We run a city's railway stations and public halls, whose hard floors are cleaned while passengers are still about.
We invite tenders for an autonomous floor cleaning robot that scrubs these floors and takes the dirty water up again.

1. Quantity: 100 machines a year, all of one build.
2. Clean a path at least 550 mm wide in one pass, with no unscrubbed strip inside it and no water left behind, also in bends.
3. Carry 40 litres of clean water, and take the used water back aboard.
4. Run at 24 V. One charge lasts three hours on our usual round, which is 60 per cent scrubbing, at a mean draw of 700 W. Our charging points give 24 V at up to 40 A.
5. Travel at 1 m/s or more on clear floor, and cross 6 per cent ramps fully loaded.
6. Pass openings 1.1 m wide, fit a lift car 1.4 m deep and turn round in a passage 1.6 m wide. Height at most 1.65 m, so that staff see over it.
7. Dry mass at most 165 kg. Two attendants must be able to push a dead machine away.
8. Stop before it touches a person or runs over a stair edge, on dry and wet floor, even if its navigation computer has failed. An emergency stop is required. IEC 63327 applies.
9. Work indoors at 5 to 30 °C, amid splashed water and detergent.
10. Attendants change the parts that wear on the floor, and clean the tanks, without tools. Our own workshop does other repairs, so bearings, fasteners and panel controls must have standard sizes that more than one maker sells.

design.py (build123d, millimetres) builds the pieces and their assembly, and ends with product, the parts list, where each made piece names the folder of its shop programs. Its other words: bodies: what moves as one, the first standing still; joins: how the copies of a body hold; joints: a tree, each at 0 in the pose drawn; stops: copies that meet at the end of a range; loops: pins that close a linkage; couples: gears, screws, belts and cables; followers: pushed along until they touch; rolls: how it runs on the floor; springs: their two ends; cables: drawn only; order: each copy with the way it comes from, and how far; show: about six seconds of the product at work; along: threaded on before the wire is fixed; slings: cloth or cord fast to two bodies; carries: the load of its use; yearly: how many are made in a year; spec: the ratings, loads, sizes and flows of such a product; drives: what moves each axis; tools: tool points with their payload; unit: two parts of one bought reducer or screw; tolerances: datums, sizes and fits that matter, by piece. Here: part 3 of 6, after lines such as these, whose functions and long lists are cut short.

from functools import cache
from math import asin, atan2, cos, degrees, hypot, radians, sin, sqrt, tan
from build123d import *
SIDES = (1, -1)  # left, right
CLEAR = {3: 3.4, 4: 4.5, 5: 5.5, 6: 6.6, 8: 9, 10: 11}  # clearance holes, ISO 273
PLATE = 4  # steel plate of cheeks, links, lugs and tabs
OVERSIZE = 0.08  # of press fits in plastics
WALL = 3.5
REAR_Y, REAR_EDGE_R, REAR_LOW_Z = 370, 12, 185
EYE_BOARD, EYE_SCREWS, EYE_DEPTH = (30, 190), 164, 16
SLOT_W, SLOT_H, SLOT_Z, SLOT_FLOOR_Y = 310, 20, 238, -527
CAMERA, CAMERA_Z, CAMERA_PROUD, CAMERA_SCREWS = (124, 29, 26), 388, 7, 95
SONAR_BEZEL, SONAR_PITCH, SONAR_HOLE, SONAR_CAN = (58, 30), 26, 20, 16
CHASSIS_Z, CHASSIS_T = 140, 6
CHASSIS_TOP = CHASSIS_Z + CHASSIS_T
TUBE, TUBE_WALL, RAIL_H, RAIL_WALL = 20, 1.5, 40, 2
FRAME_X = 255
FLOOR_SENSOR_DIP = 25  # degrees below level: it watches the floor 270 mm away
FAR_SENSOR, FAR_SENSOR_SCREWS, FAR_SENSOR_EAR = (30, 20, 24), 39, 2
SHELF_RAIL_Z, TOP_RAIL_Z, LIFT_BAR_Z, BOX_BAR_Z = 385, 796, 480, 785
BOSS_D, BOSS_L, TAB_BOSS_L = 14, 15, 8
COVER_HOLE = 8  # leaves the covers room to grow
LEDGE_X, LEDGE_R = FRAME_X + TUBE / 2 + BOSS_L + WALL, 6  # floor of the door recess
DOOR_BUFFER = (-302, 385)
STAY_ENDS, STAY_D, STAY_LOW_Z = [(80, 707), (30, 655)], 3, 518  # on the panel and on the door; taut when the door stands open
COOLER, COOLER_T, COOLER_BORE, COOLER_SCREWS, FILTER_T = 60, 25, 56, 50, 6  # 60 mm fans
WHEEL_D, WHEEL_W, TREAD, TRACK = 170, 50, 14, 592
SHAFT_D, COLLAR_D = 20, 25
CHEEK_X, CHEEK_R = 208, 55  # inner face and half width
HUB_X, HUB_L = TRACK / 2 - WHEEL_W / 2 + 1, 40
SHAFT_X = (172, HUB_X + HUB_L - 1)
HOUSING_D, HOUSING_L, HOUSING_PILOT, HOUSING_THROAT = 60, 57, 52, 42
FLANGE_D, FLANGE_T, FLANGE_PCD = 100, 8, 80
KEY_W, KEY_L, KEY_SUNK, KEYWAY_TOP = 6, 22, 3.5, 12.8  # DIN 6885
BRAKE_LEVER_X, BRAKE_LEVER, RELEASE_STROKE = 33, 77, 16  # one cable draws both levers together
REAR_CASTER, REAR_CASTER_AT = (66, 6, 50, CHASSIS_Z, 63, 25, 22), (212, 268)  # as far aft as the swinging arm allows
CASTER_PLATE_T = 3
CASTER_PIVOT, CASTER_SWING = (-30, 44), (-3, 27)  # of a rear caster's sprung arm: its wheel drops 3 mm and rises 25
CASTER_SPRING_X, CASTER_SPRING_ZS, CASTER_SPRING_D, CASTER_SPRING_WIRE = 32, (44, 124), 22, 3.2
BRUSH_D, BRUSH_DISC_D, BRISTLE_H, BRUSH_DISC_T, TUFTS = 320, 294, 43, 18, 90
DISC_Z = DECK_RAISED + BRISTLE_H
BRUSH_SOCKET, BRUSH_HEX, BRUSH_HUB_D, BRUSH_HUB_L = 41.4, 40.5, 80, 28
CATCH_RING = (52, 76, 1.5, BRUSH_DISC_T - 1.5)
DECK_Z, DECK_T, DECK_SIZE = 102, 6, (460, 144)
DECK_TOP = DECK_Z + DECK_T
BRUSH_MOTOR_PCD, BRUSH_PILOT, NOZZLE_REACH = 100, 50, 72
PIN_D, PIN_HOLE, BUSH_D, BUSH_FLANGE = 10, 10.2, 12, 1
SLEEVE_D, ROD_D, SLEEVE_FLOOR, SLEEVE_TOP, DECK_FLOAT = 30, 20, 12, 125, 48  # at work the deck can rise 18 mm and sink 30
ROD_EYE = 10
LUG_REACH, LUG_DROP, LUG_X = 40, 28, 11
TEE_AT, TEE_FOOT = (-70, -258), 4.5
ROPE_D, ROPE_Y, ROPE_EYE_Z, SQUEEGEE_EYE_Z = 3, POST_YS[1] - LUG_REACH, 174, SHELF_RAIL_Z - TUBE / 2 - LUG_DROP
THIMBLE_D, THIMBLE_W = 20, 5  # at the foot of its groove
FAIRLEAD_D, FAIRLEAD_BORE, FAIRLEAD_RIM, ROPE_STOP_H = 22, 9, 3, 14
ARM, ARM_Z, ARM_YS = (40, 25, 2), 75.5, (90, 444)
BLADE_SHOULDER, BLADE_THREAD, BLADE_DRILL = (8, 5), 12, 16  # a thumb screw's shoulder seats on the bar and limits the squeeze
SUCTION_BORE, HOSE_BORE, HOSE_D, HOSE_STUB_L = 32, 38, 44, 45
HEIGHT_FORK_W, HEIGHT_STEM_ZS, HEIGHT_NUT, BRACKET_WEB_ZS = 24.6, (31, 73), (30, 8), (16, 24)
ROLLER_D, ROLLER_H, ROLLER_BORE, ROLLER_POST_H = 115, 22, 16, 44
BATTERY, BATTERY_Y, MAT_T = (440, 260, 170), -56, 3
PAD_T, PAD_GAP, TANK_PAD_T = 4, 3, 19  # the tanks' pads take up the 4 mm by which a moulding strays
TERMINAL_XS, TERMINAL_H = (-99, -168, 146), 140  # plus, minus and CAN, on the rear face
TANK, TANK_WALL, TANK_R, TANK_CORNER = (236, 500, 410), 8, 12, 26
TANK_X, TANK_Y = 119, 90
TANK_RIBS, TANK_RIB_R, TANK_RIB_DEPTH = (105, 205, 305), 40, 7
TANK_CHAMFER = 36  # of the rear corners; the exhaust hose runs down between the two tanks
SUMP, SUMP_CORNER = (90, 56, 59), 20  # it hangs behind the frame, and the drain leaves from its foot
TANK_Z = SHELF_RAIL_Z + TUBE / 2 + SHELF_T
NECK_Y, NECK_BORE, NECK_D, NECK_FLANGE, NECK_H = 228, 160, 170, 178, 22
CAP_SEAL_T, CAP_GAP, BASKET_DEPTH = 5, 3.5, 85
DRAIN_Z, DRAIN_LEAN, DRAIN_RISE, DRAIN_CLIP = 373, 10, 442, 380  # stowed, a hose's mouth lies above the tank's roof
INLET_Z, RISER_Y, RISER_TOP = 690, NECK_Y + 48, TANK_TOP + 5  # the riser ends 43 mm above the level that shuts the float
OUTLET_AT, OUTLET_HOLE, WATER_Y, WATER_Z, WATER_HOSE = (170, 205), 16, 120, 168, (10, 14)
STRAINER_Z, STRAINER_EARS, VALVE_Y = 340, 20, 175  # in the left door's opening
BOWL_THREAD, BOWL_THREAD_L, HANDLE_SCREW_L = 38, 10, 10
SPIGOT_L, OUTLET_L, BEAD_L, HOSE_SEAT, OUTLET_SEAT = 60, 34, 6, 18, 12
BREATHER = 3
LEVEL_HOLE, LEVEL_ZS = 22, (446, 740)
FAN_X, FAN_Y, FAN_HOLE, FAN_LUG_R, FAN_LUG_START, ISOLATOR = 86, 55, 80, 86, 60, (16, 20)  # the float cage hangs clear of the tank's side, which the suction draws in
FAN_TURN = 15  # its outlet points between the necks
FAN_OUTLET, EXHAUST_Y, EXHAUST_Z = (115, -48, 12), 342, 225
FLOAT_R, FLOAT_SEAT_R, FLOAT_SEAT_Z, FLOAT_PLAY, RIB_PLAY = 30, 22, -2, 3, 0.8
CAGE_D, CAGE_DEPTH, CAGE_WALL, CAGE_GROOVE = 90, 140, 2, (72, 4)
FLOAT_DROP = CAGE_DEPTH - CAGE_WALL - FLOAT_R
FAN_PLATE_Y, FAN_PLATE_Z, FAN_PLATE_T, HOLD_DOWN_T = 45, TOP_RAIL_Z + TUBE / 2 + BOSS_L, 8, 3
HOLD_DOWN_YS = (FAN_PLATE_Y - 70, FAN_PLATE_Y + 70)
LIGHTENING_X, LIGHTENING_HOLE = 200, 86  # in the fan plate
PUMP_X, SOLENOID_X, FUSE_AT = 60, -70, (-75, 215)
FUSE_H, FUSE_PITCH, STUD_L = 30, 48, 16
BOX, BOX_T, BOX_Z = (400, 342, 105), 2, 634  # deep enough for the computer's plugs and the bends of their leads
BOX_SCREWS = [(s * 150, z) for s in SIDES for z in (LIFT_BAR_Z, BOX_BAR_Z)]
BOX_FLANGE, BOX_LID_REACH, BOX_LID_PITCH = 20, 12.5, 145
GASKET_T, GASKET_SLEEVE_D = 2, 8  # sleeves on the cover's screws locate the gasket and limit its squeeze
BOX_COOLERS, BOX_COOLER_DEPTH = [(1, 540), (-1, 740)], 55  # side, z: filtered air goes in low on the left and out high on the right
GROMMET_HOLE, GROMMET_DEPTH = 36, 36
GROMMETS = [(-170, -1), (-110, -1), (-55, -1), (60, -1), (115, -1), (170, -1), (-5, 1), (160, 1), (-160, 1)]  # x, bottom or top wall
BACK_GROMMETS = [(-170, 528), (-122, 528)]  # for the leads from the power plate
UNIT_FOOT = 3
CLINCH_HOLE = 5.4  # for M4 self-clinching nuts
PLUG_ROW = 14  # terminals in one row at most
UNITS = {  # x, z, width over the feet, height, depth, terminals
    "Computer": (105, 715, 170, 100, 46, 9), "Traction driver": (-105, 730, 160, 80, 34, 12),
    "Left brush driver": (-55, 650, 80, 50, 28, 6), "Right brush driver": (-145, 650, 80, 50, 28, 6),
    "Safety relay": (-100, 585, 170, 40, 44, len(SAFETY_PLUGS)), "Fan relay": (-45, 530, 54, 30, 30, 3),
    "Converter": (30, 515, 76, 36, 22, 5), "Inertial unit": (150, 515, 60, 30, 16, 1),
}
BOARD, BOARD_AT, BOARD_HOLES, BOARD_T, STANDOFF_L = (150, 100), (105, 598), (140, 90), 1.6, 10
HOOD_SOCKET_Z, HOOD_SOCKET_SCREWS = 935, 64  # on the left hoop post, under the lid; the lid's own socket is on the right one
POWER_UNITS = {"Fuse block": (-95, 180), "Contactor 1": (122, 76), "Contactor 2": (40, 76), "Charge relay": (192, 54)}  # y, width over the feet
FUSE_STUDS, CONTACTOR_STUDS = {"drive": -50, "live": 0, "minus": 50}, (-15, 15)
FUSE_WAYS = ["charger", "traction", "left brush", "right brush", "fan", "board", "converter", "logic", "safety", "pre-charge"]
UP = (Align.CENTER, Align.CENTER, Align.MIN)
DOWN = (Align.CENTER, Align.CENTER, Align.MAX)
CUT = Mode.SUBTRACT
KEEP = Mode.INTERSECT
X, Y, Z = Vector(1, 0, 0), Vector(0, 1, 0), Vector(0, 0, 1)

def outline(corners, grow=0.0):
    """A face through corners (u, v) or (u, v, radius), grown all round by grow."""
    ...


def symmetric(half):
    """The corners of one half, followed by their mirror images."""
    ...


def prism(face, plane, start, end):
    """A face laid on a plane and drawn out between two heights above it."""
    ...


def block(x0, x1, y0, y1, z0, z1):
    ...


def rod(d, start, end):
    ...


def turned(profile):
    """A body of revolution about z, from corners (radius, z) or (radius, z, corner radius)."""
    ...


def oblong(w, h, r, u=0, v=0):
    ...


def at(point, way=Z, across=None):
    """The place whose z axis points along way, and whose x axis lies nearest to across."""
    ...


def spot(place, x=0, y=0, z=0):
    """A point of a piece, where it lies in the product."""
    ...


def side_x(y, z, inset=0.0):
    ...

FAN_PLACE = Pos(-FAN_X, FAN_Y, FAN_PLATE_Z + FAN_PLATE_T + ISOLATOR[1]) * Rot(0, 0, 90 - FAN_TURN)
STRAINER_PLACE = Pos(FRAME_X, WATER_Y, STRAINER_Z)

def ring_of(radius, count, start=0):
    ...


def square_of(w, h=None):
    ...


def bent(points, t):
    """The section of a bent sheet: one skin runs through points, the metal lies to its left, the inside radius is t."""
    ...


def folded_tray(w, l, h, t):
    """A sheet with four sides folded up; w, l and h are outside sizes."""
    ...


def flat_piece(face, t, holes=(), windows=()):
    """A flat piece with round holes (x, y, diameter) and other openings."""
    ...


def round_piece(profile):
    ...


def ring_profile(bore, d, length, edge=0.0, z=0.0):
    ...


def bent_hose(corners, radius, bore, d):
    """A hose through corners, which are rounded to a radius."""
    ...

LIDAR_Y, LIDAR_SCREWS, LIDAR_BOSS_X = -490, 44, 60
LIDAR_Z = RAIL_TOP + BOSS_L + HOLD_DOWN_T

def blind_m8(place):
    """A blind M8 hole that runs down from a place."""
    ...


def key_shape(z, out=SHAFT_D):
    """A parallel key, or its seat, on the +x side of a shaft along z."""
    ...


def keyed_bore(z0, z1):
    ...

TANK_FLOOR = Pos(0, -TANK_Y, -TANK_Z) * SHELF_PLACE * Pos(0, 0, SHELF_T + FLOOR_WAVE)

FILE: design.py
@cache
def tank_body(inset):
    """Both tanks come from one mould."""
    w, l, h = TANK
    plan = symmetric([(w / 2, -l / 2, TANK_CORNER), (w / 2, l / 2 - TANK_CHAMFER, TANK_CORNER), (w / 2 - TANK_CHAMFER, l / 2, TANK_CORNER)])
    sump = symmetric([(SUMP[0] / 2, l / 2 - SUMP[1], SUMP_CORNER), (SUMP[0] / 2, l)])
    floor = Plane(TANK_FLOOR).offset(inset)
    with BuildPart() as body:
        add(block(-w, w, -l, 2 * l, -SUMP[2], h - inset))
        split(bisect_by=floor)
        add(prism(outline(sump, -inset), Plane.XY, inset - SUMP[2], h / 2))
        fillet(body.faces().filter_by(floor)[0].inner_wires()[0].edges().sort_by(Axis.Y)[:-1], TANK_R + inset)
        fillet(body.edges().group_by(Axis.Z)[0].sort_by(Axis.Y)[:-1], TANK_R + 4 - inset)
        add(prism(outline(plan, -inset), Plane.XY, -h, h), mode=KEEP)
        walls = body.faces().filter_by(lambda f: f.bounding_box().size.Z > h / 2)
        fillet(walls.edges().filter_by(lambda e: e.bounding_box().size.Z < h / 2), TANK_R - inset)
        x = w / 2 + TANK_RIB_R - TANK_RIB_DEPTH
        add([rod(2 * (TANK_RIB_R + inset), (s * x, -l, z), (s * x, l, z)) for s in SIDES for z in TANK_RIBS], mode=CUT)
    return body.part


def tank_ports(side):
    """Openings (place, diameter) of the clean tank (side 1) or the recovery tank (-1), z pointing out."""
    w, l, h = TANK
    water = (TANK_FLOOR * at((OUTLET_AT[0] - TANK_X, OUTLET_AT[1] - TANK_Y, 0), -Z), OUTLET_HOLE) if side > 0 else (at((0, l / 2, INLET_Z - TANK_Z), Y), HOSE_BORE)
    air = (at((side * (FAN_X - TANK_X), FAN_Y - TANK_Y, h)), BREATHER if side > 0 else FAN_HOLE)
    return [
        (at((0, NECK_Y - TANK_Y, h)), NECK_D), (at((0, l / 2, DRAIN_Z - TANK_Z), Y), HOSE_BORE),
        (at((0, -l / 2, LEVEL_ZS[side < 0] - TANK_Z), -Y), LEVEL_HOLE), water, air,
    ]


TANKS = [Pos(s * TANK_X, TANK_Y, TANK_Z) for s in SIDES]
PORTS = [[place * port for port, _ in tank_ports(s)] for s, place in zip(SIDES, TANKS)]


def tank(side):
    with BuildPart() as shell:
        add(tank_body(0))
        add(tank_body(TANK_WALL), mode=CUT)
        for place, d in tank_ports(side):
            with Locations(place):
                Cylinder(d / 2, 2 * TANK_WALL + 2, mode=CUT)
    return shell.part


def make_clean_tank():
    return tank(1)


def make_recovery_tank():
    return tank(-1)


def spigot_sizes(bore, pilot, inside, flange, d, bead, seat, length):
    """A fitting for spin welding: its bore; its outside, with a pilot in the wall and a flange on it; and the hose's seat (diameter, from, to) behind a bead."""
    outside = [(pilot / 2 - 0.8, -inside), (pilot / 2 - 0.1, 1 - inside), (pilot / 2 - 0.1, 0), (flange / 2, 0), (flange / 2, 4), (bead / 2, 4), (bead / 2, length - 4), (d / 2 - 0.5, length)]
    return bore, outside, (d, length - BEAD_L - seat, length - BEAD_L)


DRAIN_SPIGOT = spigot_sizes(SUCTION_BORE, HOSE_BORE, TANK_WALL, 46, HOSE_BORE, 39.5, HOSE_SEAT, SPIGOT_L)
INLET_SPIGOT = spigot_sizes(SUCTION_BORE, HOSE_BORE, 30, 46, HOSE_BORE, 39.5, HOSE_SEAT, SPIGOT_L)
OUTLET_SPIGOT = spigot_sizes(6.5, OUTLET_HOLE, TANK_WALL, 30, WATER_HOSE[0], 11.2, OUTLET_SEAT, OUTLET_L)
SEAT_FLANGE, SEAT_SKIRT = (92, 9), (CAGE_GROOVE[0] + 1.2, 17)
SEAT_OUTSIDE = [
    (SEAT_SKIRT[0] / 2 - 1, -SEAT_SKIRT[1]), (SEAT_SKIRT[0] / 2, 2 - SEAT_SKIRT[1]), (SEAT_SKIRT[0] / 2, -TANK_WALL), (FAN_HOLE / 2 - 0.8, -TANK_WALL),
    (FAN_HOLE / 2 - 0.1, 1 - TANK_WALL), (FAN_HOLE / 2 - 0.1, 0), (SEAT_FLANGE[0] / 2, 0), (SEAT_FLANGE[0] / 2, SEAT_FLANGE[1]),
]
SEAT_INSIDE = [(FLOAT_SEAT_R, SEAT_FLANGE[1]), (FLOAT_SEAT_R, FLOAT_SEAT_Z), (FLOAT_R + FLOAT_PLAY, FLOAT_SEAT_Z), (FLOAT_R + FLOAT_PLAY, -SEAT_SKIRT[1])]
TANK_NECK = [(NECK_D / 2 - 0.8, -TANK_WALL), (NECK_D / 2 - 0.1, 1 - TANK_WALL), (NECK_D / 2 - 0.1, 0), (NECK_FLANGE / 2, 0), (NECK_FLANGE / 2, NECK_H - 1), (NECK_FLANGE / 2 - 1, NECK_H)]
NECK_INSIDE = [(NECK_BORE / 2 + 1, NECK_H), (NECK_BORE / 2, NECK_H - 3), (NECK_BORE / 2, 2), (NECK_BORE / 2 - 5, 2), (NECK_BORE / 2 - 5, -TANK_WALL)]


def spigot(bore, outside, seat):
    d, start, end = seat
    with BuildPart() as fitting:
        add(turned([(bore / 2, outside[0][1]), *outside, (bore / 2, outside[-1][1])]))
        add(turned(ring_profile(d, d + 4, end - start, z=start)), mode=CUT)
    return fitting.part


def make_drain_spigot():
    return spigot(*DRAIN_SPIGOT)


def make_inlet_spigot():
    return spigot(*INLET_SPIGOT)


def make_outlet_spigot():
    return spigot(*OUTLET_SPIGOT)


def make_tank_neck():
    return round_piece(TANK_NECK + NECK_INSIDE)


def make_float_seat():
    d, w = CAGE_GROOVE
    with BuildPart() as seat:
        add(turned(SEAT_OUTSIDE + SEAT_INSIDE))
        add(turned(ring_profile(d, d + 4, w, z=-TANK_WALL - w)), mode=CUT)
    return seat.part


FAN_LUGS = [FAN_PLACE * Pos(*p) for p in ring_of(FAN_LUG_R, 3, FAN_LUG_START)]


def make_fan_plate():
    holes = [(s * FRAME_X, y, COVER_HOLE) for s in SIDES for y in HOLD_DOWN_YS] + [(lug.position.X, lug.position.Y, 5) for lug in FAN_LUGS]
    holes += [(s * x, y, d) for s in SIDES for x, y, d in ((FAN_X, FAN_Y, SEAT_FLANGE[0] + 14), (LIGHTENING_X, FAN_PLATE_Y, LIGHTENING_HOLE))]
    return flat_piece(oblong(2 * FRAME_X + 24, 180, 8, 0, FAN_PLATE_Y), FAN_PLATE_T, holes)


def make_battery_pad():
    return flat_piece(oblong(60, 24, 4), PAD_T)


def make_tank_pad():
    return flat_piece(oblong(80, 40, 4), TANK_PAD_T)


GROMMET_PLACES = [at((x, wall * BOX[1] / 2, GROMMET_DEPTH), Y * wall) for x, wall in GROMMETS] + [at((x, z - BOX_Z, 0), -Z) for x, z in BACK_GROMMETS]
BOX_LID_SCREWS = [p for s in SIDES for k in (-1, 0, 1) for p in ((s * (BOX[0] / 2 + BOX_LID_REACH), k * BOX_LID_PITCH), (k * BOX_LID_PITCH, s * (BOX[1] / 2 + BOX_LID_REACH)))]
BOX_COOLER_PLACES = [at((s * BOX[0] / 2, z - BOX_Z, BOX_COOLER_DEPTH), X * s) for s, z in BOX_COOLERS]
BOX_RIM = oblong(BOX[0] + 2 * BOX_FLANGE, BOX[1] + 2 * BOX_FLANGE, 14)
UNIT_SCREWS = [(x + s * (w / 2 - 5), z) for x, z, w, *_ in UNITS.values() for s in SIDES]
BOARD_SCREWS = [(BOARD_AT[0] + u, BOARD_AT[1] + v) for u, v in square_of(*BOARD_HOLES) + square_of(0, BOARD_HOLES[1])[:2]]


def make_electronics_box():
    w, l, h = BOX
    with BuildPart() as box:
        add(folded_tray(w, l, h / 2, BOX_T))
        # Each side ends in a flange for the gasket; the long ones reach into the corners
        for plane, across, along, ear in ((Plane.XZ, w, l, BOX_T - 0.5), (Plane.YZ, l, w, BOX_FLANGE)):
            wall, reach = across / 2, along / 2 - BOX_T - 0.3
            with PolarLocations(0, 2):
                add(prism(bent([(wall, h / 2), (wall, h - BOX_T), (wall + BOX_FLANGE, h - BOX_T)], BOX_T), plane, -reach, reach))
                add(prism(outline([(wall + u, z) for u, z in ((BOX_T + 1, h - BOX_T), (BOX_FLANGE, h - BOX_T), (BOX_FLANGE, h), (BOX_T + 1, h))]), plane, -along / 2 - ear - 1, along / 2 + ear + 1))
        add(prism(BOX_RIM, Plane.XY, 0, h), mode=KEEP)
        for points, d in ((BOX_SCREWS, COVER_HOLE), (UNIT_SCREWS, CLINCH_HOLE), (BOARD_SCREWS, 4.2)):
            with Locations(*((x, z - BOX_Z) for x, z in points)):
                Cylinder(d / 2, 6, mode=CUT)
        with Locations(*GROMMET_PLACES):
            Cylinder(GROMMET_HOLE / 2, 6, mode=CUT)
        with Locations(*((*p, h) for p in BOX_LID_SCREWS)):
            Cylinder(CLINCH_HOLE / 2, 6, mode=CUT)
        with Locations(*BOX_COOLER_PLACES):
            Cylinder(COOLER_BORE / 2, 6, mode=CUT)
            with GridLocations(COOLER_SCREWS, COOLER_SCREWS, 2, 2):
                Cylinder(CLEAR[4] / 2, 6, mode=CUT)
    return box.part


def make_box_cover():
    return flat_piece(BOX_RIM, BOX_T, [(*p, CLEAR[5]) for p in BOX_LID_SCREWS])


def make_box_gasket():
    return flat_piece(BOX_RIM, GASKET_T + 1, [(*p, GASKET_SLEEVE_D) for p in BOX_LID_SCREWS], [oblong(*BOX[:2], 3)])


def make_control_board():
    return flat_piece(oblong(*BOARD, 3), BOARD_T, [(x - BOARD_AT[0], z - BOARD_AT[1], 3.2) for x, z in BOARD_SCREWS])


def make_eye_board():
    return flat_piece(oblong(*EYE_BOARD, 3), BOARD_T, [(0, s * EYE_SCREWS / 2, 3.2) for s in SIDES])


# ======================================================================== Standard parts
HEX_AF = {4: 7, 5: 8, 6: 10, 8: 13}


def hexagon(af, z0, z1):
    return prism(outline(ring_of(af / sqrt(3), 6)), Plane.XY, z0, z1)


def shank(d, length):
    return [(0, -length), (0.4 * d, -length), (d / 2, 0.1 * d - length), (d / 2, 0)]


@cache
def cap_screw(d, length):
    """ISO 4762"""
    r, key = {3: (2.75, 2.5), 4: (3.5, 3), 5: (4.25, 4), 6: (5, 5), 8: (6.5, 6)}[d]
    with BuildPart() as screw:
        add(turned([*shank(d, length), (r, 0), (r, 0.9 * d), (0.9 * r, d), (0, d)]))
        add(hexagon(key, 0.45 * d, d), mode=CUT)
    return screw.part


@cache
def button_screw(d, length):
    """ISO 7380"""
    r, h, key = {4: (3.8, 2.2, 2.5), 5: (4.75, 2.75, 3), 6: (5.25, 3.3, 4), 8: (7, 4.4, 5)}[d]
    with BuildPart() as screw:
        add(turned([*shank(d, length), (r, 0), (r, 0.15 * h), (0.9 * r, 0.4 * h), (0.45 * r, h), (0, h)]))
        add(hexagon(key, 0.4 * h, h), mode=CUT)
    return screw.part


@cache
def lock_nut(d):
    """ISO 10511"""
    flats, top = {4: (3.2, 5), 5: (4.7, 6.2), 6: (5.2, 7), 8: (6.8, 9.2)}[d]
    with BuildPart() as nut:
        add(hexagon(HEX_AF[d], 0, flats))
        Cylinder(0.44 * HEX_AF[d], top, align=UP)
        Hole(d / 2)
    return nut.part


@cache
def ring(bore, d, length, z=0.0):
    """Washers, inserts, bearing rings, seals and lengths of hose."""
    return round_piece(ring_profile(bore, d, length, z=z))


def flanged_bush(bore, d, length, flange, t):
    return round_piece([(bore / 2, 0), (flange / 2, 0), (flange / 2, t), (d / 2, t), (d / 2, length), (bore / 2, length)])


def circlip(bore, d, t, gap):
    return flat_piece(oblong(d, d, d / 2), t, [(0, 0, bore)], [oblong(d, gap, 0, d / 2, 0)])


def make_key():
    with BuildPart() as key:
        add(key_shape(0, SHAFT_D / 2 - KEY_SUNK + KEY_W))
    return key.part


def make_eye_screw():
    return round_piece([(0, -9.5), (0.3, -9.5), (1.45, -7.2), (1.45, 0), (2.75, 0), (2.75, 1.4), (1.8, 2.4), (0, 2.4)])


def make_clinch_nut():
    return round_piece([(2, -0.9), (2.7, -0.9), (2.7, 0), (3.95, 0), (3.95, 2), (2, 2)])


def make_edge_trim():
    with BuildPart() as trim:
        add(prism(outline([(-2, -2, 1.5), (8, -2), (8, 0), (0, 0), (0, CHASSIS_T), (8, CHASSIS_T), (8, CHASSIS_T + 2), (-2, CHASSIS_T + 2, 1.5)]), Plane.YZ, -220, 220))
    return trim.part


def make_grommet():  # the membrane that the leads pierce, and that grips them, is left out
    r = GROMMET_HOLE / 2
    return round_piece([(r - 3, 2, 1), (r + 2, 2, 1), (r + 2, 0), (r, 0), (r, -BOX_T), (r + 0.8, -BOX_T), (r - 1, -BOX_T - 2), (r - 3, -BOX_T - 2, 1)])


# ======================================================================== Bought units
def make_tyre():
    r = WHEEL_D / 2
    return round_piece([(r - TREAD, -1), (r, -1, 6), (r, WHEEL_W - 1, 6), (r - TREAD, WHEEL_W - 1)])


def make_wheel_centre():
    r, face = WHEEL_D / 2 - TREAD, WHEEL_W - 1
    with BuildPart() as centre:
        add(turned([(0, 0), (20, 0), (22, 22, 4), (r - 5, 22, 4), (r - 4, -1), (r, -1), (r, face), (r - 5, face), (r - 8, 28, 5), (29, 28, 4), (26, face - 3, 3), (18, face - 3), (17, HUB_L), (0, HUB_L)]))
        add(keyed_bore(0, HUB_L), mode=CUT)
    return centre.part


# The traction gearmotor hangs down from its flange at z = 0
def make_drive_gearbox():
    with BuildPart() as case:
        add(turned([(15.05, PLATE), (HOUSING_THROAT / 2 - 0.5, PLATE), (HOUSING_THROAT / 2 - 0.02, PLATE - 0.5), (HOUSING_THROAT / 2 - 0.02, 0), (FLANGE_D / 2, 0), (FLANGE_D / 2, -16), (40, -16), (40, -70), (5.05, -70), (5.05, -60), (33, -60), (33, -20), (15.05, -20)]))
        with PolarLocations(FLANGE_PCD / 2, 4, 45):
            Cylinder(4, 15, align=DOWN, mode=CUT)
    return case.part


def make_gearbox_output():
    with BuildPart() as carrier:
        add(turned([(0, 2), (15, 2), (15, -20.1), (32, -20.1), (32, -59.9), (5.5, -59.9), (5.5, -42), (0, -42)]))
        add(keyed_bore(SHAFT_X[0] - CHEEK_X - 2, 2), mode=CUT)
    return carrier.part


def make_drive_motor():
    with BuildPart() as stator:
        add(turned([(5.05, -70), (40, -70), (40, -78), (38, -78), (38, -142), (40, -142), (40, -150), (5.05, -150), (5.05, -140), (20.5, -140), (20.5, -80), (5.05, -80)]))
        add(block(-48, -34, -12, 12, -148, -126))  # socket
    return stator.part


def make_drive_rotor():
    return round_piece([(0, -43), (5, -43), (5, -80.1), (20, -80.1), (20, -139.9), (5, -139.9), (5, -192), (0, -192)])


def make_drive_brake():
    with BuildPart() as brake:
        add(turned(ring_profile(10.2, 72, 30, 1, z=-180)))
        add(block(-44, -30, -6, 6, -165, -153))  # socket
        add([rod(4.1, (s * 30, 0, BRAKE_LEVER_X - CHEEK_X), (s * 40, 0, BRAKE_LEVER_X - CHEEK_X)) for s in SIDES], mode=CUT)
    return brake.part


def make_brake_lever():  # the hand release; it stands up through the chassis plate
    with BuildPart() as lever:
        with BuildSketch(Plane.YZ):
            Circle(43)
            Circle(37, mode=CUT)
            add(oblong(100, 50, 0, 0, -31), mode=CUT)
            add(outline(symmetric([(6, 38), (6, BRAKE_LEVER + 7, 4)])))
            with Locations((0, BRAKE_LEVER)):
                Circle(3, mode=CUT)
        extrude(amount=2.5, both=True)
        add([rod(4, (0, s * 30.1, 0), (0, s * 40, 0)) for s in SIDES])
    return lever.part


def make_release_guide():
    return round_piece([(4.05, -50), (8, -50), (8, -24), (11, -24), (11, 0), (14.5, 0), (13, 8), (4.05, 8)])


def make_release_handle():
    with BuildPart() as handle:
        add([rod(8, (0, 0, -46), (0, 0, 8)), rod(13, (0, 0, 8), (0, 0, 34)), prism(oblong(64, 14, 6), Plane.XY, 30, 44)])
    return handle.part


def make_drive_encoder():
    return round_piece([(5.1, -180), (24, -180), (24, -197, 3), (0, -197), (0, -193), (5.1, -193)])


def caster_plate(size, screw, pitch, height, *_):
    with BuildPart() as plate:
        add(flat_piece(oblong(size, size, 6), CASTER_PLATE_T, [(*p, CLEAR[screw]) for p in square_of(pitch)]).moved(Pos(0, 0, height - CASTER_PLATE_T)))
        add(turned([(0, height - 1), (size * 0.3, height - 1), (size * 0.3, height - 8), (5, height - 8), (5, height - 15.2), (8, height - 15.2), (8, height - 17), (0, height - 17)]))
    return plate.part


def caster_fork(size, screw, pitch, height, d, w, trail):
    r, top = size * 0.33, height - 8.1
    with BuildPart() as fork:
        add(turned(ring_profile(10.1, 2 * r, 7, 1, z=top - 7)))
        leg = outline([(-r * 0.6, top - 3), (trail - 8, d / 2 - 8, 7), (trail + 9, d / 2 - 8, 7), (trail + 6, top - 20), (r * 0.6, top - 3)])
        add([prism(leg, Plane.YZ, s * (w / 2 + 0.3), s * (w / 2 + 3)) for s in SIDES])
        add(rod(8, (-w / 2 - 5, trail, d / 2), (w / 2 + 5, trail, d / 2)))
    return fork.part

def make_sprung_fork():
    *_, height, _, w, _ = REAR_CASTER
    (y, z), crown, cheek = CASTER_PIVOT, CASTER_SPRING_ZS[1], w / 2 + 3.5
    with BuildPart() as fork:
        add(turned(ring_profile(10.1, 50, 7, 1, z=height - 15.1)))
        add(flat_piece(oblong(2 * CASTER_SPRING_X + CASTER_SPRING_D, 26, 8), 4, [(0, 0, 20)]).moved(Pos(0, 0, crown)))
        leg = outline([(-14, crown + 2), (y - 10, z + 10), (y - 10, z - 10, 9), (y + 10, z - 10, 9), (8, crown + 2)])
        add([prism(leg, Plane.YZ, s * cheek, s * (cheek + 3)) for s in SIDES])
        add(rod(8, (-cheek - 5, y, z), (cheek + 5, y, z)))
    return fork.part


def make_sprung_arm():
    *_, d, w, trail = REAR_CASTER
    (y, z), seat, inner = CASTER_PIVOT, CASTER_SPRING_ZS[0], w / 2 + 0.3
    with BuildPart() as arm:
        side = outline([(y - 9, z + 11, 8), (y - 9, z - 8, 8), (trail + 9, d / 2 - 11, 8), (trail + 9, d / 2 + 8, 8)])
        add([prism(side, Plane.YZ, s * inner, s * (inner + 3)) for s in SIDES])
        add(rod(8, (-w / 2 - 5, trail, d / 2), (w / 2 + 5, trail, d / 2)))
        add([block(s * inner, s * (CASTER_SPRING_X + CASTER_SPRING_D / 2), -11, 11, seat - 4, seat) for s in SIDES])
        add([rod(12, (s * CASTER_SPRING_X, 0, seat), (s * CASTER_SPRING_X, 0, seat + 6)) for s in SIDES])  # pegs in the springs
        add(rod(8.1, (-w, y, z), (w, y, z)), mode=CUT)
    return arm.part


def make_caster_spring():  # its coils are drawn as a tube
    return ring(CASTER_SPRING_D - 2 * CASTER_SPRING_WIRE, CASTER_SPRING_D, CASTER_SPRING_ZS[1] - CASTER_SPRING_ZS[0])


def small_wheel(d, w, bore):
    return round_piece([(bore / 2, -w / 2), (9, -w / 2), (11, 2 - w / 2), (d / 2 - 8, 2 - w / 2), (d / 2 - 7, -w / 2), (d / 2, -w / 2, 4), (d / 2, w / 2, 4), (d / 2 - 7, w / 2), (d / 2 - 8, w / 2 - 2), (11, w / 2 - 2), (9, w / 2), (bore / 2, w / 2)])


def make_brush_disc():
    r = BRUSH_DISC_D / 2
    with BuildPart() as disc:
        add(turned([(0, 0), (r, 0), (r, BRUSH_DISC_T, 9), (NOZZLE_REACH + 9, BRUSH_DISC_T), (NOZZLE_REACH + 6, 8), (NOZZLE_REACH - 8, 8), (NOZZLE_REACH - 12, BRUSH_DISC_T), (0, BRUSH_DISC_T)]))
        add([hexagon(BRUSH_SOCKET, 0, BRUSH_DISC_T), ring(*CATCH_RING)], mode=CUT)
        with PolarLocations(NOZZLE_REACH, 8):  # water holes
            Hole(5)
    return disc.part


def make_bristles():  # the tufts are drawn as one fluted ring
    def tufts(radius, z):
        points = [Vector(x, y, z) for pair in zip(ring_of(radius - 4, TUFTS), ring_of(radius, TUFTS, 180 / TUFTS)) for x, y in pair]
        return Wire([Edge.make_three_point_arc(*(points + points)[k : k + 3]) for k in range(0, 2 * TUFTS, 2)])

    with BuildPart() as bristles:
        add(Solid.make_loft([tufts(BRUSH_D / 2, -BRISTLE_H), tufts(BRUSH_DISC_D / 2 - 1, 0)], ruled=True))
        Hole(NOZZLE_REACH + 10)
    return bristles.part


def make_brush_motor():
    with BuildPart() as motor:
        with BuildSketch():
            add(oblong(120, 168, 60, 0, -24))
        extrude(amount=48)
        fillet(motor.edges().group_by(Axis.Z)[-1], 6)
        Cylinder(BRUSH_PILOT / 2, DECK_T, align=DOWN)
        add(turned([(0, 48), (50, 48), (50, 150), (52, 150), (52, 195, 8), (0, 195)]).moved(Pos(0, -50)))
        add(block(-14, 14, -5, 16, 160, 184))  # socket
        add(turned([(0, -DECK_T), (12.55, -DECK_T), (12.55, 20), (40, 20), (40, 36), (0, 36)]), mode=CUT)
        with PolarLocations(BRUSH_MOTOR_PCD / 2, 4, 45):
            Cylinder(3, 15, align=UP, mode=CUT)
    return motor.part


BRUSH_KEY_Z = BRUSH_HUB_L / 2 + 1


def make_brush_shaft():
    top = DECK_TOP - DISC_Z
    with BuildPart() as shaft:
        add(turned([(0, 1), (SHAFT_D / 2 - 0.6, 1), (SHAFT_D / 2, 2), (SHAFT_D / 2, BRUSH_HUB_L), (12.5, BRUSH_HUB_L), (12.5, top + 20.1), (39, top + 20.1), (39, top + 35.9), (0, top + 35.9)]))
        add([key_shape(BRUSH_KEY_Z), blind_m8(at((0, 0, 1), -Z))], mode=CUT)
    return shaft.part


def make_actuator_case():  # hangs from its eye
    with BuildPart() as case:
        add(rod(2 * LUG_X - 0.6, (0, 0, 11), (0, 0, -17)))
        add(prism(oblong(42, 82, 20, 0, -20), Plane.XY, -57, -17))
        add([rod(32, (0, 0, -57), (0, 0, -140)), rod(38, (0, -40, -57), (0, -40, -120))])
        add([rod(ROD_D + 0.1, (0, 0, -55), (0, 0, -140)), rod(PIN_D + 0.05, (-20, 0, 0), (20, 0, 0))], mode=CUT)
    return case.part


def make_actuator_rod():
    with BuildPart() as ram:
        add(turned([(0, -ROD_EYE), (ROD_D / 2 - 0.5, -ROD_EYE), (ROD_D / 2, 0.5 - ROD_EYE), (ROD_D / 2, 106), (0, 106)]))
        add(rod(PIN_D + 0.05, (-20, 0, 0), (20, 0, 0)), mode=CUT)
    return ram.part


def make_rope_thimble():
    r, half, groove = THIMBLE_D / 2, THIMBLE_W / 2, ROPE_D / 2 + 0.1
    return round_piece([(PIN_HOLE / 2, -half), (r + ROPE_D, -half), (r + ROPE_D, -groove), (r, -groove, 1.5), (r, groove, 1.5), (r + ROPE_D, groove), (r + ROPE_D, half), (PIN_HOLE / 2, half)])


def make_rope_fairlead():  # the rope pulls its flange against the arm, and leaves over its rounded mouth
    bore, r, top = FAIRLEAD_BORE / 2, (FAIRLEAD_D + OVERSIZE) / 2, ARM[1] + FAIRLEAD_RIM
    return round_piece([(bore, -FAIRLEAD_RIM), (r + FAIRLEAD_RIM, -FAIRLEAD_RIM), (r + FAIRLEAD_RIM, 0), (r, 0), (r, top - 1), (r - 0.4, top), (bore, top, 6)])


def make_rope_stop():  # the rope's ends are knotted in it
    return round_piece([(FAIRLEAD_BORE / 2, 0), (13, 0, 5), (13, -ROPE_STOP_H, 2), (10, -ROPE_STOP_H), (10, -5, 3), (FAIRLEAD_BORE / 2, -5, 2)])


def knurled(profile, d, z0, z1):
    """A turned part with flutes round its rim."""
    with BuildPart() as part:
        add(turned(profile))
        with Locations((0, 0, z0)), PolarLocations(d / 2, 18):
            Cylinder(0.6, z1 - z0, align=UP, mode=CUT)
    return part.part


def make_blade_bolt():
    d, length = BLADE_SHOULDER
    low, top = length + 3, length + 8
    return knurled([*shank(6, BLADE_THREAD - 2), (d / 2, 0), (d / 2, length), (6.5, length), (6.5, low), (9, low), (9, top), (0, top)], 18, low, top)


def make_height_wheel_nut():
    d, h = HEIGHT_NUT
    return knurled([(4, 0), (10, 0), (10, 2), (d / 2, 2), (d / 2, h), (4, h)], d, 2, h)


def make_height_wheel_fork():
    half, (crown, top) = HEIGHT_FORK_W / 2, HEIGHT_STEM_ZS
    with BuildPart() as fork:
        add(prism(bent([(half, -8), (half, crown), (-half, crown), (-half, -8)], 2), Plane.XZ, -11, 11))
        add([rod(6, X * -half, X * half), rod(8, Z * crown, Z * top)])
    return fork.part


def make_nozzle():
    with BuildPart() as nozzle:
        add([rod(6, (0, 0, -12), (0, 0, 20)), hexagon(10, 0, 5)])
        Hole(1.8)
    return nozzle.part


def make_water_tee():
    with BuildPart() as tee:
        add(flat_piece(oblong(16, 30, 4, 0, 7), TEE_FOOT, [(0, 0, CLEAR[5])]))
        add([rod(14, (0, 14, 1), (0, 14, 66)), rod(10, (0, 14, 60), (0, 14, 80)), rod(6, (-16, 14, 60), (16, 14, 60))])
        add([rod(7, (0, 14, 56), (0, 14, 80)), rod(4, (-16, 14, 60), (16, 14, 60))], mode=CUT)
    return tee.part


def make_end_roller():
    r = ROLLER_D / 2
    return round_piece([(ROLLER_BORE / 2, 0), (r, 0, 5), (r, ROLLER_H, 4), (r - 8, ROLLER_H, 2), (r - 11, 8, 3), (18, 8), (16, ROLLER_H - 6), (ROLLER_BORE / 2, ROLLER_H - 6)])


def make_knob():
    with BuildPart() as knob:
        add(turned([*shank(8, 80), (12, 0), (12, 9), (23, 12), (23, 22, 2), (19, 22), (19, 20), (0, 20)]))
        with Locations((0, 0, 16)), PolarLocations(25.5, 10):
            Cylinder(4, 16, mode=CUT)
    return knob.part


def make_knob_cap():
    return round_piece([(0, 20), (19, 20), (19, 23, 1), (0, 23)])


def make_fan_mount():  # a stud below, a tapped hole above
    d, h = ISOLATOR
    return round_piece([*shank(5, FAN_PLATE_T), (d / 2, 0), (d / 2, h), (2.5, h), (2.5, h - 8), (0, h - 8)])


def make_door_stay():  # hangs in a loop behind the shut door
    (y0, z0), (y1, z1) = STAY_ENDS
    with BuildPart() as stay:
        with BuildLine() as path:
            FilletPolyline((y0, z0 - 4), (y0, STAY_LOW_Z), (y1, STAY_LOW_Z), (y1, z1 - 4), radius=24)
        with BuildSketch(Plane((y0, z0 - 4, 0), z_dir=Y)):
            Circle(STAY_D / 2 - 0.1)
        sweep(path=path.line)
        with Locations(*STAY_ENDS):
            Cylinder(5.5, STAY_D)
            Hole(CLEAR[5] / 2)
    return stay.part


def make_door_buffer():
    h = round(side_x(*DOOR_BUFFER, WALL) - LEDGE_X, 1)
    return round_piece([(0, 0), (9, 0), (4, h), (0, h)])


def make_battery():
    w, l, h = BATTERY
    with BuildPart() as battery:
        Box(w, l, h, align=UP)
        fillet(battery.edges().filter_by(Axis.Z) + battery.edges().group_by(Axis.Z)[-1], 6)
        with Locations(*(at((x, l / 2, TERMINAL_H), Y) for x in TERMINAL_XS)):
            Cylinder(10, 10, align=UP)
        with Locations(*((s * w / 2, 0, h - 40) for s in SIDES)):  # grips
            Box(30, 100, 26, mode=CUT)
    return battery.part


def footed(w, l, pitch):
    """The base of a unit that two M5 screws hold."""
    return flat_piece(oblong(w, l, 5), UNIT_FOOT, [(s * pitch[0], s * pitch[1], CLEAR[5]) for s in SIDES])


PORT_H = WATER_Z - CHASSIS_TOP
STRAINER_FACE = TUBE / 2 + BOSS_L + UNIT_FOOT
STRAINER_IN, STRAINER_OUT, TAIL_L = Vector(0, OUTLET_AT[1] - WATER_Y, -35), Vector(-40, 0, 0), 17


def make_strainer_valve():  # the water passes the valve first, so the bowl comes off a full tank
    valve, elbow, ear = VALVE_Y - WATER_Y, Y * STRAINER_IN.Y, SHELF_RAIL_Z - STRAINER_Z
    with BuildPart() as body:
        ears = flat_piece(oblong(2 * STRAINER_EARS + 24, 40, 6, 0, ear - 8), UNIT_FOOT, [(s * STRAINER_EARS, ear, 7.5) for s in SIDES])
        add(ears.moved(Plane.YZ.offset(STRAINER_FACE - UNIT_FOOT).location))
        add([rod(48, X * -15, X * STRAINER_FACE), rod(18, (0, 0, 0), elbow + Y * 9), rod(28, (-14, valve, 0), (16, valve, 0))])
        add([rod(10, (0, 0, 0), STRAINER_OUT), rod(10, elbow, STRAINER_IN)])
        add([rod(7, (0, 0, 0), STRAINER_OUT), rod(7, elbow, STRAINER_IN), rod(7.2, (0, 0, 0), elbow + Y * 4), rod(34, X * -8, X * STRAINER_FACE)], mode=CUT)
        add([rod(16.1, (-10, valve, 0), (10, valve, 0)), rod(8.1, (0, valve, 0), (16, valve, 0))], mode=CUT)
        add(rod(BOWL_THREAD, X * STRAINER_FACE, X * (STRAINER_FACE - BOWL_THREAD_L - 3)), mode=CUT)
    return body.part


def make_strainer_bowl():  # it unscrews toward the open door, with its mesh
    with BuildPart() as bowl:
        add(turned([(17, -BOWL_THREAD_L), (BOWL_THREAD / 2, -BOWL_THREAD_L), (BOWL_THREAD / 2, 0), (22, 0), (21, 34, 4), (0, 34), (0, 31), (17, 31)]))
        with Locations((0, 0, 16)), PolarLocations(21, 8):
            Box(4, 3, 26)
    return bowl.part


TANK_HOSE_ENDS = [PORTS[0][3] * Pos(0, 0, OUTLET_SPIGOT[2][1]), STRAINER_PLACE * at(STRAINER_IN + Z * TAIL_L, -Z, Y)]
STRAINER_HOSE_ENDS = [at((PUMP_X + 33, WATER_Y, WATER_Z), X), STRAINER_PLACE * at(STRAINER_OUT + X * TAIL_L, -X)]


def make_tank_hose():
    start, end = TANK_HOSE_ENDS
    return bent_hose([start.position, spot(start, z=112), spot(end, z=52), end.position], 35, *WATER_HOSE)


def make_strainer_hose():
    start, end = (place.position for place in STRAINER_HOSE_ENDS)
    return bent_hose([start, (OUTLET_AT[0], WATER_Y, start.Z), (OUTLET_AT[0], WATER_Y, end.Z), end], 35, *WATER_HOSE)


def make_valve_plug():
    with BuildPart() as plug:
        add([rod(16, (-9.9, 0, 0), (9.9, 0, 0)), rod(8, (0, 0, 0), (22, 0, 0)), prism(oblong(50, 14, 7, 18, 0), Plane.YZ, 20, 25)])
        add(rod(7, (0, -10, 0), (0, 10, 0)), mode=CUT)
    return plug.part


def make_pump():
    with BuildPart() as pump:
        add(footed(88, 76, (36, 30)))
        add([prism(oblong(56, 56, 12), Plane.XY, 1, 72), turned([(0, 72), (25, 72), (25, 150, 5), (0, 150)]), rod(10, (-48, 0, PORT_H), (48, 0, PORT_H))])
        add(rod(7, (-48, 0, PORT_H), (48, 0, PORT_H)), mode=CUT)
    return pump.part


def make_solenoid_valve():
    with BuildPart() as valve:
        add(footed(36, 84, (0, 34)))
        add([prism(oblong(34, 30, 5), Plane.XY, 1, 60), rod(30, (0, 0, 60), (0, 0, 96)), rod(10, (-38, 0, PORT_H), (55, 0, PORT_H))])
        add(rod(7, (-38, 0, PORT_H), (55, 0, PORT_H)), mode=CUT)
    return valve.part


def make_main_fuse():
    with BuildPart() as holder:
        add(footed(70, 66, (0, 26)))
        add(prism(oblong(70, 32, 5), Plane.XY, 1, FUSE_H))
        with GridLocations(FUSE_PITCH, 0, 2, 1):
            Cylinder(4, FUSE_H + STUD_L, align=UP)
    return holder.part


def make_terminal_boot():  # moulded 4 % under the stud that it grips; the nut and ring lug are left out
    with BuildPart() as boot:
        add([turned([(0, -STUD_L), (11, -STUD_L), (10, 9, 1.5), (0, 9)]), rod(14, (0, 0, 0), X * 24)])
        add([rod(7.7, Z * -STUD_L, Z * 6), rod(10, (0, 0, 0), X * 24)], mode=CUT)
    return boot.part


def make_tank_cap():  # it lies loose in the neck, and the suction draws it down on its seal
    r = NECK_BORE / 2 - 1
    with BuildPart() as cap:
        with BuildSketch(Plane.XZ):  # handle
            RectangleRounded(116, 84, 18)
            RectangleRounded(96, 66, 10, mode=CUT)
        extrude(amount=8, both=True)
        split(bisect_by=Plane.XY)
        add(turned([(0, 0), (r - 2.5, 0), (r - 2.5, -14), (r - 1, -14), (r, -10), (r, 0), (NECK_FLANGE / 2, 0), (NECK_FLANGE / 2, 5, 2), (0, 5)]))
    return cap.part


def make_cap_seal():
    return ring(NECK_BORE + 3, NECK_FLANGE - 3, CAP_SEAL_T, -CAP_SEAL_T)


def make_debris_basket():  # the riser comes up through its floor, off centre, so it seats one way only
    r, low = NECK_BORE / 2 - 6, -BASKET_DEPTH
    with BuildPart() as basket:
        add(turned([(0, low), (r, low), (r, 0), (r + 5, 0), (r + 5, 1), (r - 1, 1), (r - 1, low + 1), (0, low + 1)]))
        add([rod(6.4, (-x, -y, z), (x, y, z)) for x, y in ring_of(r + 1, 24, 7.5)[:12] for z in (-14, -28, -42, -72)], mode=CUT)
        with Locations((0, RISER_Y - NECK_Y, low)):
            Cylinder(HOSE_D / 2 + 1, 4, mode=CUT)
    return basket.part


RISER_START = PORTS[1][3] * at((0, 0, -TANK_WALL - 4), -Z)


def make_inlet_riser():
    return bent_hose([RISER_START.position, (-TANK_X, RISER_Y, INLET_Z), (-TANK_X, RISER_Y, RISER_TOP)], 28, HOSE_BORE - 0.5, HOSE_D)


def make_float_screen():
    """It snaps on the seat, and comes out through the neck. The ball rests in a cup below the slots, out of the air's way"""
    r, skirt, barb, groove = CAGE_D / 2, SEAT_SKIRT[0] / 2 + 0.1, CAGE_GROOVE[0] / 2 + 0.1, -TANK_WALL - CAGE_GROOVE[1]
    shoulder, floor, rim = -SEAT_SKIRT[1] - 2, CAGE_WALL - CAGE_DEPTH, FLOAT_R - FLOAT_DROP
    with BuildPart() as cage:
        add(turned([
            (0, -CAGE_DEPTH), (r, -CAGE_DEPTH), (r, shoulder), (skirt + CAGE_WALL, shoulder), (skirt + CAGE_WALL, -TANK_WALL), (skirt, -TANK_WALL), (barb, groove + 1),
            (barb, groove), (skirt, groove), (skirt, shoulder - CAGE_WALL), (r - CAGE_WALL, shoulder - CAGE_WALL), (r - CAGE_WALL, floor), (0, floor),
        ]))
        with Locations((0, 0, rim)), PolarLocations(r, 12):  # slots, 6600 mm2
            Box(10, 10, shoulder - 4 - rim, align=UP, mode=CUT)
        with Locations((0, 0, rim)), PolarLocations(r, 6):  # slits that let the collar spring
            Box(24, 2, -rim, align=UP, mode=CUT)
        with Locations((0, 0, floor)), PolarLocations(FLOAT_R + RIB_PLAY, 6, 15):  # ribs that guide the ball
            Box(r - 1 - FLOAT_R - RIB_PLAY, CAGE_WALL, shoulder - floor, align=(Align.MIN, Align.CENTER, Align.MIN))
        with Locations((0, 0, floor)), PolarLocations(20, 4):  # the water rises through the floor
            Cylinder(4, 3 * CAGE_WALL, mode=CUT)
    return cage.part


def make_float_ball():
    with BuildPart() as ball:
        Sphere(FLOAT_R)
    return ball.part


def make_suction_fan():  # z = 0 under its lugs
    with BuildPart() as fan:
        add(turned([(0, -15), (72, -15, 6), (72, 36, 12), (44, 44), (44, 84), (47, 84), (47, 96), (41, 100), (41, 124, 5), (0, 124)]))
        with BuildSketch():
            with PolarLocations(FAN_LUG_R - 8, 3, FAN_LUG_START):
                SlotOverall(34, 18)
            with PolarLocations(FAN_LUG_R, 3, FAN_LUG_START):
                Circle(CLEAR[5] / 2, mode=CUT)
        extrude(amount=UNIT_FOOT)
        add(rod(HOSE_BORE, (0, *FAN_OUTLET[1:]), FAN_OUTLET))
        add([rod(40, (0, 0, -15), (0, 0, 0)), rod(130, (0, 0, -10), (0, 0, 30)), rod(HOSE_BORE - 5, (5, *FAN_OUTLET[1:]), FAN_OUTLET)], mode=CUT)
        with Locations((0, 0, 124)), PolarLocations(24, 12):  # cooling slots
            Box(20, 4, 8, mode=CUT)
    return fan.part


EXHAUST_START = FAN_PLACE * at(Vector(FAN_OUTLET) - X * 25, X, Z)
EXHAUST_END = Vector(0, REAR_Y + 12, EXHAUST_Z)


def make_exhaust_hose():  # takes the damp air aft between the necks, down behind the tanks and out through the rear panel
    top, back = EXHAUST_START.position.Z, EXHAUST_Y - 18
    middle = spot(EXHAUST_START, z=-EXHAUST_START.position.X / sin(radians(FAN_TURN)))
    corners = [EXHAUST_START.position, middle, (0, EXHAUST_Y, top), (0, EXHAUST_Y, 345), (0, back, 295), (0, back, EXHAUST_Z), EXHAUST_END]
    return bent_hose(corners, 42, HOSE_BORE, HOSE_D)


FAN_GASKET_T = 25  # squeezed to 18


def make_fan_gasket():
    return flat_piece(oblong(90, 90, 45), FAN_GASKET_T, [(0, 0, 2 * FLOAT_SEAT_R)])


def make_level_switch():
    return round_piece([(0, -70), (7.5, -70, 3), (7.5, -30), (4, -28), (4, -18), (8, -15), (8, 2), (15, 2), (15, 8), (6, 10), (6, 16), (0, 16)])


def make_level_grommet():  # the switch squeezes it in the hole and locks its bead behind the wall
    r = LEVEL_HOLE / 2 + 0.5
    return round_piece([(8, 2), (15, 2), (15, 0), (r, 0), (r, -TANK_WALL), (r + 0.7, -TANK_WALL), (r - 1, -TANK_WALL - 4), (8, -TANK_WALL - 4)])


DRAIN_PATH = [(0, DRAIN_SPIGOT[2][1], 0), (0, 92, 0), (0, 92, 70), (0, 60, 150), (0, 60, DRAIN_RISE)]


def make_drain_hose():  # hangs up on the rear panel, with a cap
    with BuildPart() as hose:
        add(bent_hose(DRAIN_PATH, 30, HOSE_BORE, HOSE_D))
        with Locations(DRAIN_PATH[-1]):
            Cylinder(HOSE_D / 2 + 3, 24)
    return hose.part


def hose_clamp(d, w):
    with BuildPart() as clamp:
        add(turned(ring_profile(d, d + 1.6, w)))
        add(block(d / 2 + 0.3, d / 2 + 0.7 * w, -0.6 * w, 0.6 * w, 0, w))
    return clamp.part


def make_hose_clip():
    out = TANK_Y + TANK[1] / 2 + DRAIN_PATH[-1][1] - REAR_Y
    with BuildPart() as clip:
        with BuildSketch():
            with Locations((0, out)):
                Circle(HOSE_D / 2 + 2.5)
            add(oblong(22, 12, 0, 0, 6))
            with Locations((0, out)):
                Circle(HOSE_D / 2, mode=CUT)
            add([oblong(HOSE_D - 1.2, 40, 0, 0, out + 20), oblong(12, 12, 0, 0, 9)], mode=CUT)
        extrude(amount=8, both=True)
        add(rod(CLEAR[5], (0, 0, 0), (0, 5, 0)), mode=CUT)
    return clip.part


def terminal_spots(name):
    """The terminals on a unit's face: a row along its lower edge, and if need be a second one above it."""
    w, h, _, count = UNITS[name][2:]
    row = min(count, PLUG_ROW)
    return [((k % row - (row - 1) / 2) * (w - 26) / row, 9 - h / 2 + 22 * (k // row)) for k in range(count)]


def boxed_unit(name, fins=0, sockets=False):
    """A bought unit on two feet, with cooling fins, and terminal studs or keyed sockets on its face."""
    w, h, depth, count = UNITS[name][2:]
    pitch = (w - 26) / min(count, PLUG_ROW)
    with BuildPart() as unit:
        add(flat_piece(oblong(w, h, 3), UNIT_FOOT, [(s * (w / 2 - 5), 0, CLEAR[4]) for s in SIDES]))
        add(prism(oblong(w - 22, h, 3), Plane.XY, 1, depth))
        if fins:
            with Locations((0, 12, depth)), GridLocations((w - 26) / fins, 0, fins, 1):
                Box(4, h - 16, 16, mode=CUT)
        with Locations(*((*p, depth) for p in terminal_spots(name))):
            Box(min(13, pitch - 2), 8, 5, align=UP) if sockets else Cylinder(3, 5, align=UP)
    return unit.part


def make_cooling_fan():  # with a finger guard in each face; its blades are left out
    with BuildPart() as fan:
        add(flat_piece(oblong(COOLER, COOLER, 4), COOLER_T, [(0, 0, COOLER_BORE), *((*p, CLEAR[4]) for p in square_of(COOLER_SCREWS))]))
        Cylinder(13, COOLER_T, align=UP)
        with Locations((0, 0, 0.75), (0, 0, COOLER_T - 0.75)), PolarLocations(COOLER_BORE / 2 - 8, 20):
            Box(18, 1.2, 1.5)
    return fan.part


def make_fan_filter():  # the mat behind its slots is left out
    slots = [oblong(40 if abs(k) > 2 else 52, 5, 2, 0, 7 * k) for k in range(-3, 4)]
    return flat_piece(oblong(COOLER, COOLER, 4), FILTER_T, [(*p, CLEAR[4]) for p in square_of(COOLER_SCREWS)], slots)


def fuse_socket(way):
    return Vector((FUSE_WAYS.index(way) - (len(FUSE_WAYS) - 1) / 2) * 15.5, 43, 16)


def fuse_stud(name):
    return Vector(FUSE_STUDS[name], -24, 28)


def make_fuse_block():  # fuses under a lid, a keyed socket for each, and three M8 studs between barriers
    w = POWER_UNITS["Fuse block"][1]
    with BuildPart() as unit:
        add(flat_piece(oblong(w, 76, 3), UNIT_FOOT, [(s * (w / 2 - 5), 0, CLEAR[4]) for s in SIDES]))
        add([prism(oblong(w - 22, 76, 3), Plane.XY, 1, 12), prism(oblong(w - 22, 48, 3, 0, 14), Plane.XY, 1, 34)])
        add([rod(8, fuse_stud(name) - Z * 18, fuse_stud(name)) for name in FUSE_STUDS])
        with Locations((0, -24, 12)), GridLocations(FUSE_STUDS["minus"], 0, 4, 1):
            Box(3, 28, 22, align=UP)
        with Locations(*(fuse_socket(way) for way in FUSE_WAYS)):
            Box(14, 6, 16, align=(Align.CENTER, Align.MAX, Align.CENTER))
    return unit.part


def contactor_stud(k):
    return Vector(CONTACTOR_STUDS[k], -14, 44)


COIL_SOCKET = Vector(0, 33, 16)


def make_contactor():  # two M8 studs with a barrier, and one socket for coil and mirror contact
    w = POWER_UNITS["Contactor 1"][1]
    with BuildPart() as unit:
        add(flat_piece(oblong(w, 56, 3), UNIT_FOOT, [(s * (w / 2 - 5), 0, CLEAR[4]) for s in SIDES]))
        add([prism(oblong(w - 22, 56, 3), Plane.XY, 1, 30), prism(oblong(w - 22, 28, 3, 0, 14), Plane.XY, 1, 50), block(-1.5, 1.5, -28, 0, 30, 50)])
        add([rod(8, contactor_stud(k) - Z * 16, contactor_stud(k)) for k in (0, 1)])
        with Locations(COIL_SOCKET):
            Box(14, 6, 10, align=(Align.CENTER, Align.MAX, Align.CENTER))
    return unit.part


def make_hood_socket():
    with BuildPart() as socket:
        add(flat_piece(oblong(HOOD_SOCKET_SCREWS + 18, 28, 4), UNIT_FOOT, [(s * HOOD_SOCKET_SCREWS / 2, 0, CLEAR[6]) for s in SIDES]))
        add(block(-22, 22, -18, 14, 0, 30))
        add(block(-19, 19, -18, -6, 4, 26), mode=CUT)
    return socket.part


def make_hood_plug():
    with BuildPart() as plug:
        add([block(-19, 19, -18, -6, 4, 26), prism(oblong(44, 30, 5, 0, 15), Plane.XZ, 18, 58)])
    return plug.part


def make_lidar_base():
    with BuildPart() as base:
        add(prism(oblong(56, 56, 7), Plane.XY, 0, SLOT_Z - LIDAR_Z - 6))
        with Locations(*square_of(LIDAR_SCREWS)):
            Cylinder(1.5, 7, align=UP, mode=CUT)
    return base.part


def make_lidar_head():
    return round_piece([(0, -6), (26, -6), (25, 16, 2), (0, 16)])


def make_depth_camera():
    w, h, depth = CAMERA
    with BuildPart() as camera:
        with BuildSketch():
            SlotOverall(w, h)
        extrude(amount=depth)
        fillet(camera.edges().group_by(Axis.Z)[-1], 2)
        add(prism(oblong(w - 7, h - 7, (h - 7) / 2), Plane.XY, depth - 2, depth), mode=CUT)
        with GridLocations(CAMERA_SCREWS, 0, 2, 1):
            Cylinder(2, 8, align=UP, mode=CUT)
    return camera.part


def make_camera_window():
    w, h, depth = CAMERA
    with BuildPart() as window:
        add(prism(oblong(w - 7, h - 7, (h - 7) / 2), Plane.XY, depth - 2, depth))
        with Locations(*((x, 0, depth) for x in (-47, -11, 12, 47))):  # lenses
            Cylinder(4.5, 2, mode=CUT)
    return window.part


def make_sonar():
    with BuildPart() as sonar:
        add([block(-23, 23, -10, 10, -11.6, -10), block(-6, 6, -4, 4, -18, -11)])
        with Locations((0, 0, -10)), GridLocations(SONAR_PITCH, 0, 2, 1):
            Cylinder(SONAR_CAN / 2 - 1.5, 12, align=UP)
    return sonar.part


def panel_device(front):
    """A 22 mm panel device: its barrel, and the outline of what stands outside."""
    return round_piece([(0, -24), (11, -24), (11, 0), *front])


def make_floor_sensor():  # its head hangs under the chassis, and looks out and down through a slanted window
    with BuildPart() as sensor:
        add(panel_device([(14, 0), (14, 22, 2), (0, 22)]))
        split(bisect_by=Plane((0, 9, 14), z_dir=(0, cos(radians(FLOOR_SENSOR_DIP)), sin(radians(FLOOR_SENSOR_DIP)))), keep=Keep.BOTTOM)
    return sensor.part


def make_far_floor_sensor():
    w, h, depth = FAR_SENSOR
    with BuildPart() as sensor:
        add([prism(oblong(w, h, 3), Plane.XY, -depth, 0), prism(oblong(FAR_SENSOR_SCREWS + 8, 10, 4), Plane.XY, -FAR_SENSOR_EAR, 0)])
        with GridLocations(FAR_SENSOR_SCREWS, 0, 2, 1):
            Hole(CLEAR[3] / 2)
        with GridLocations(13, 0, 2, 1):  # lenses
            Cylinder(5, 2, mode=CUT)
    return sensor.part
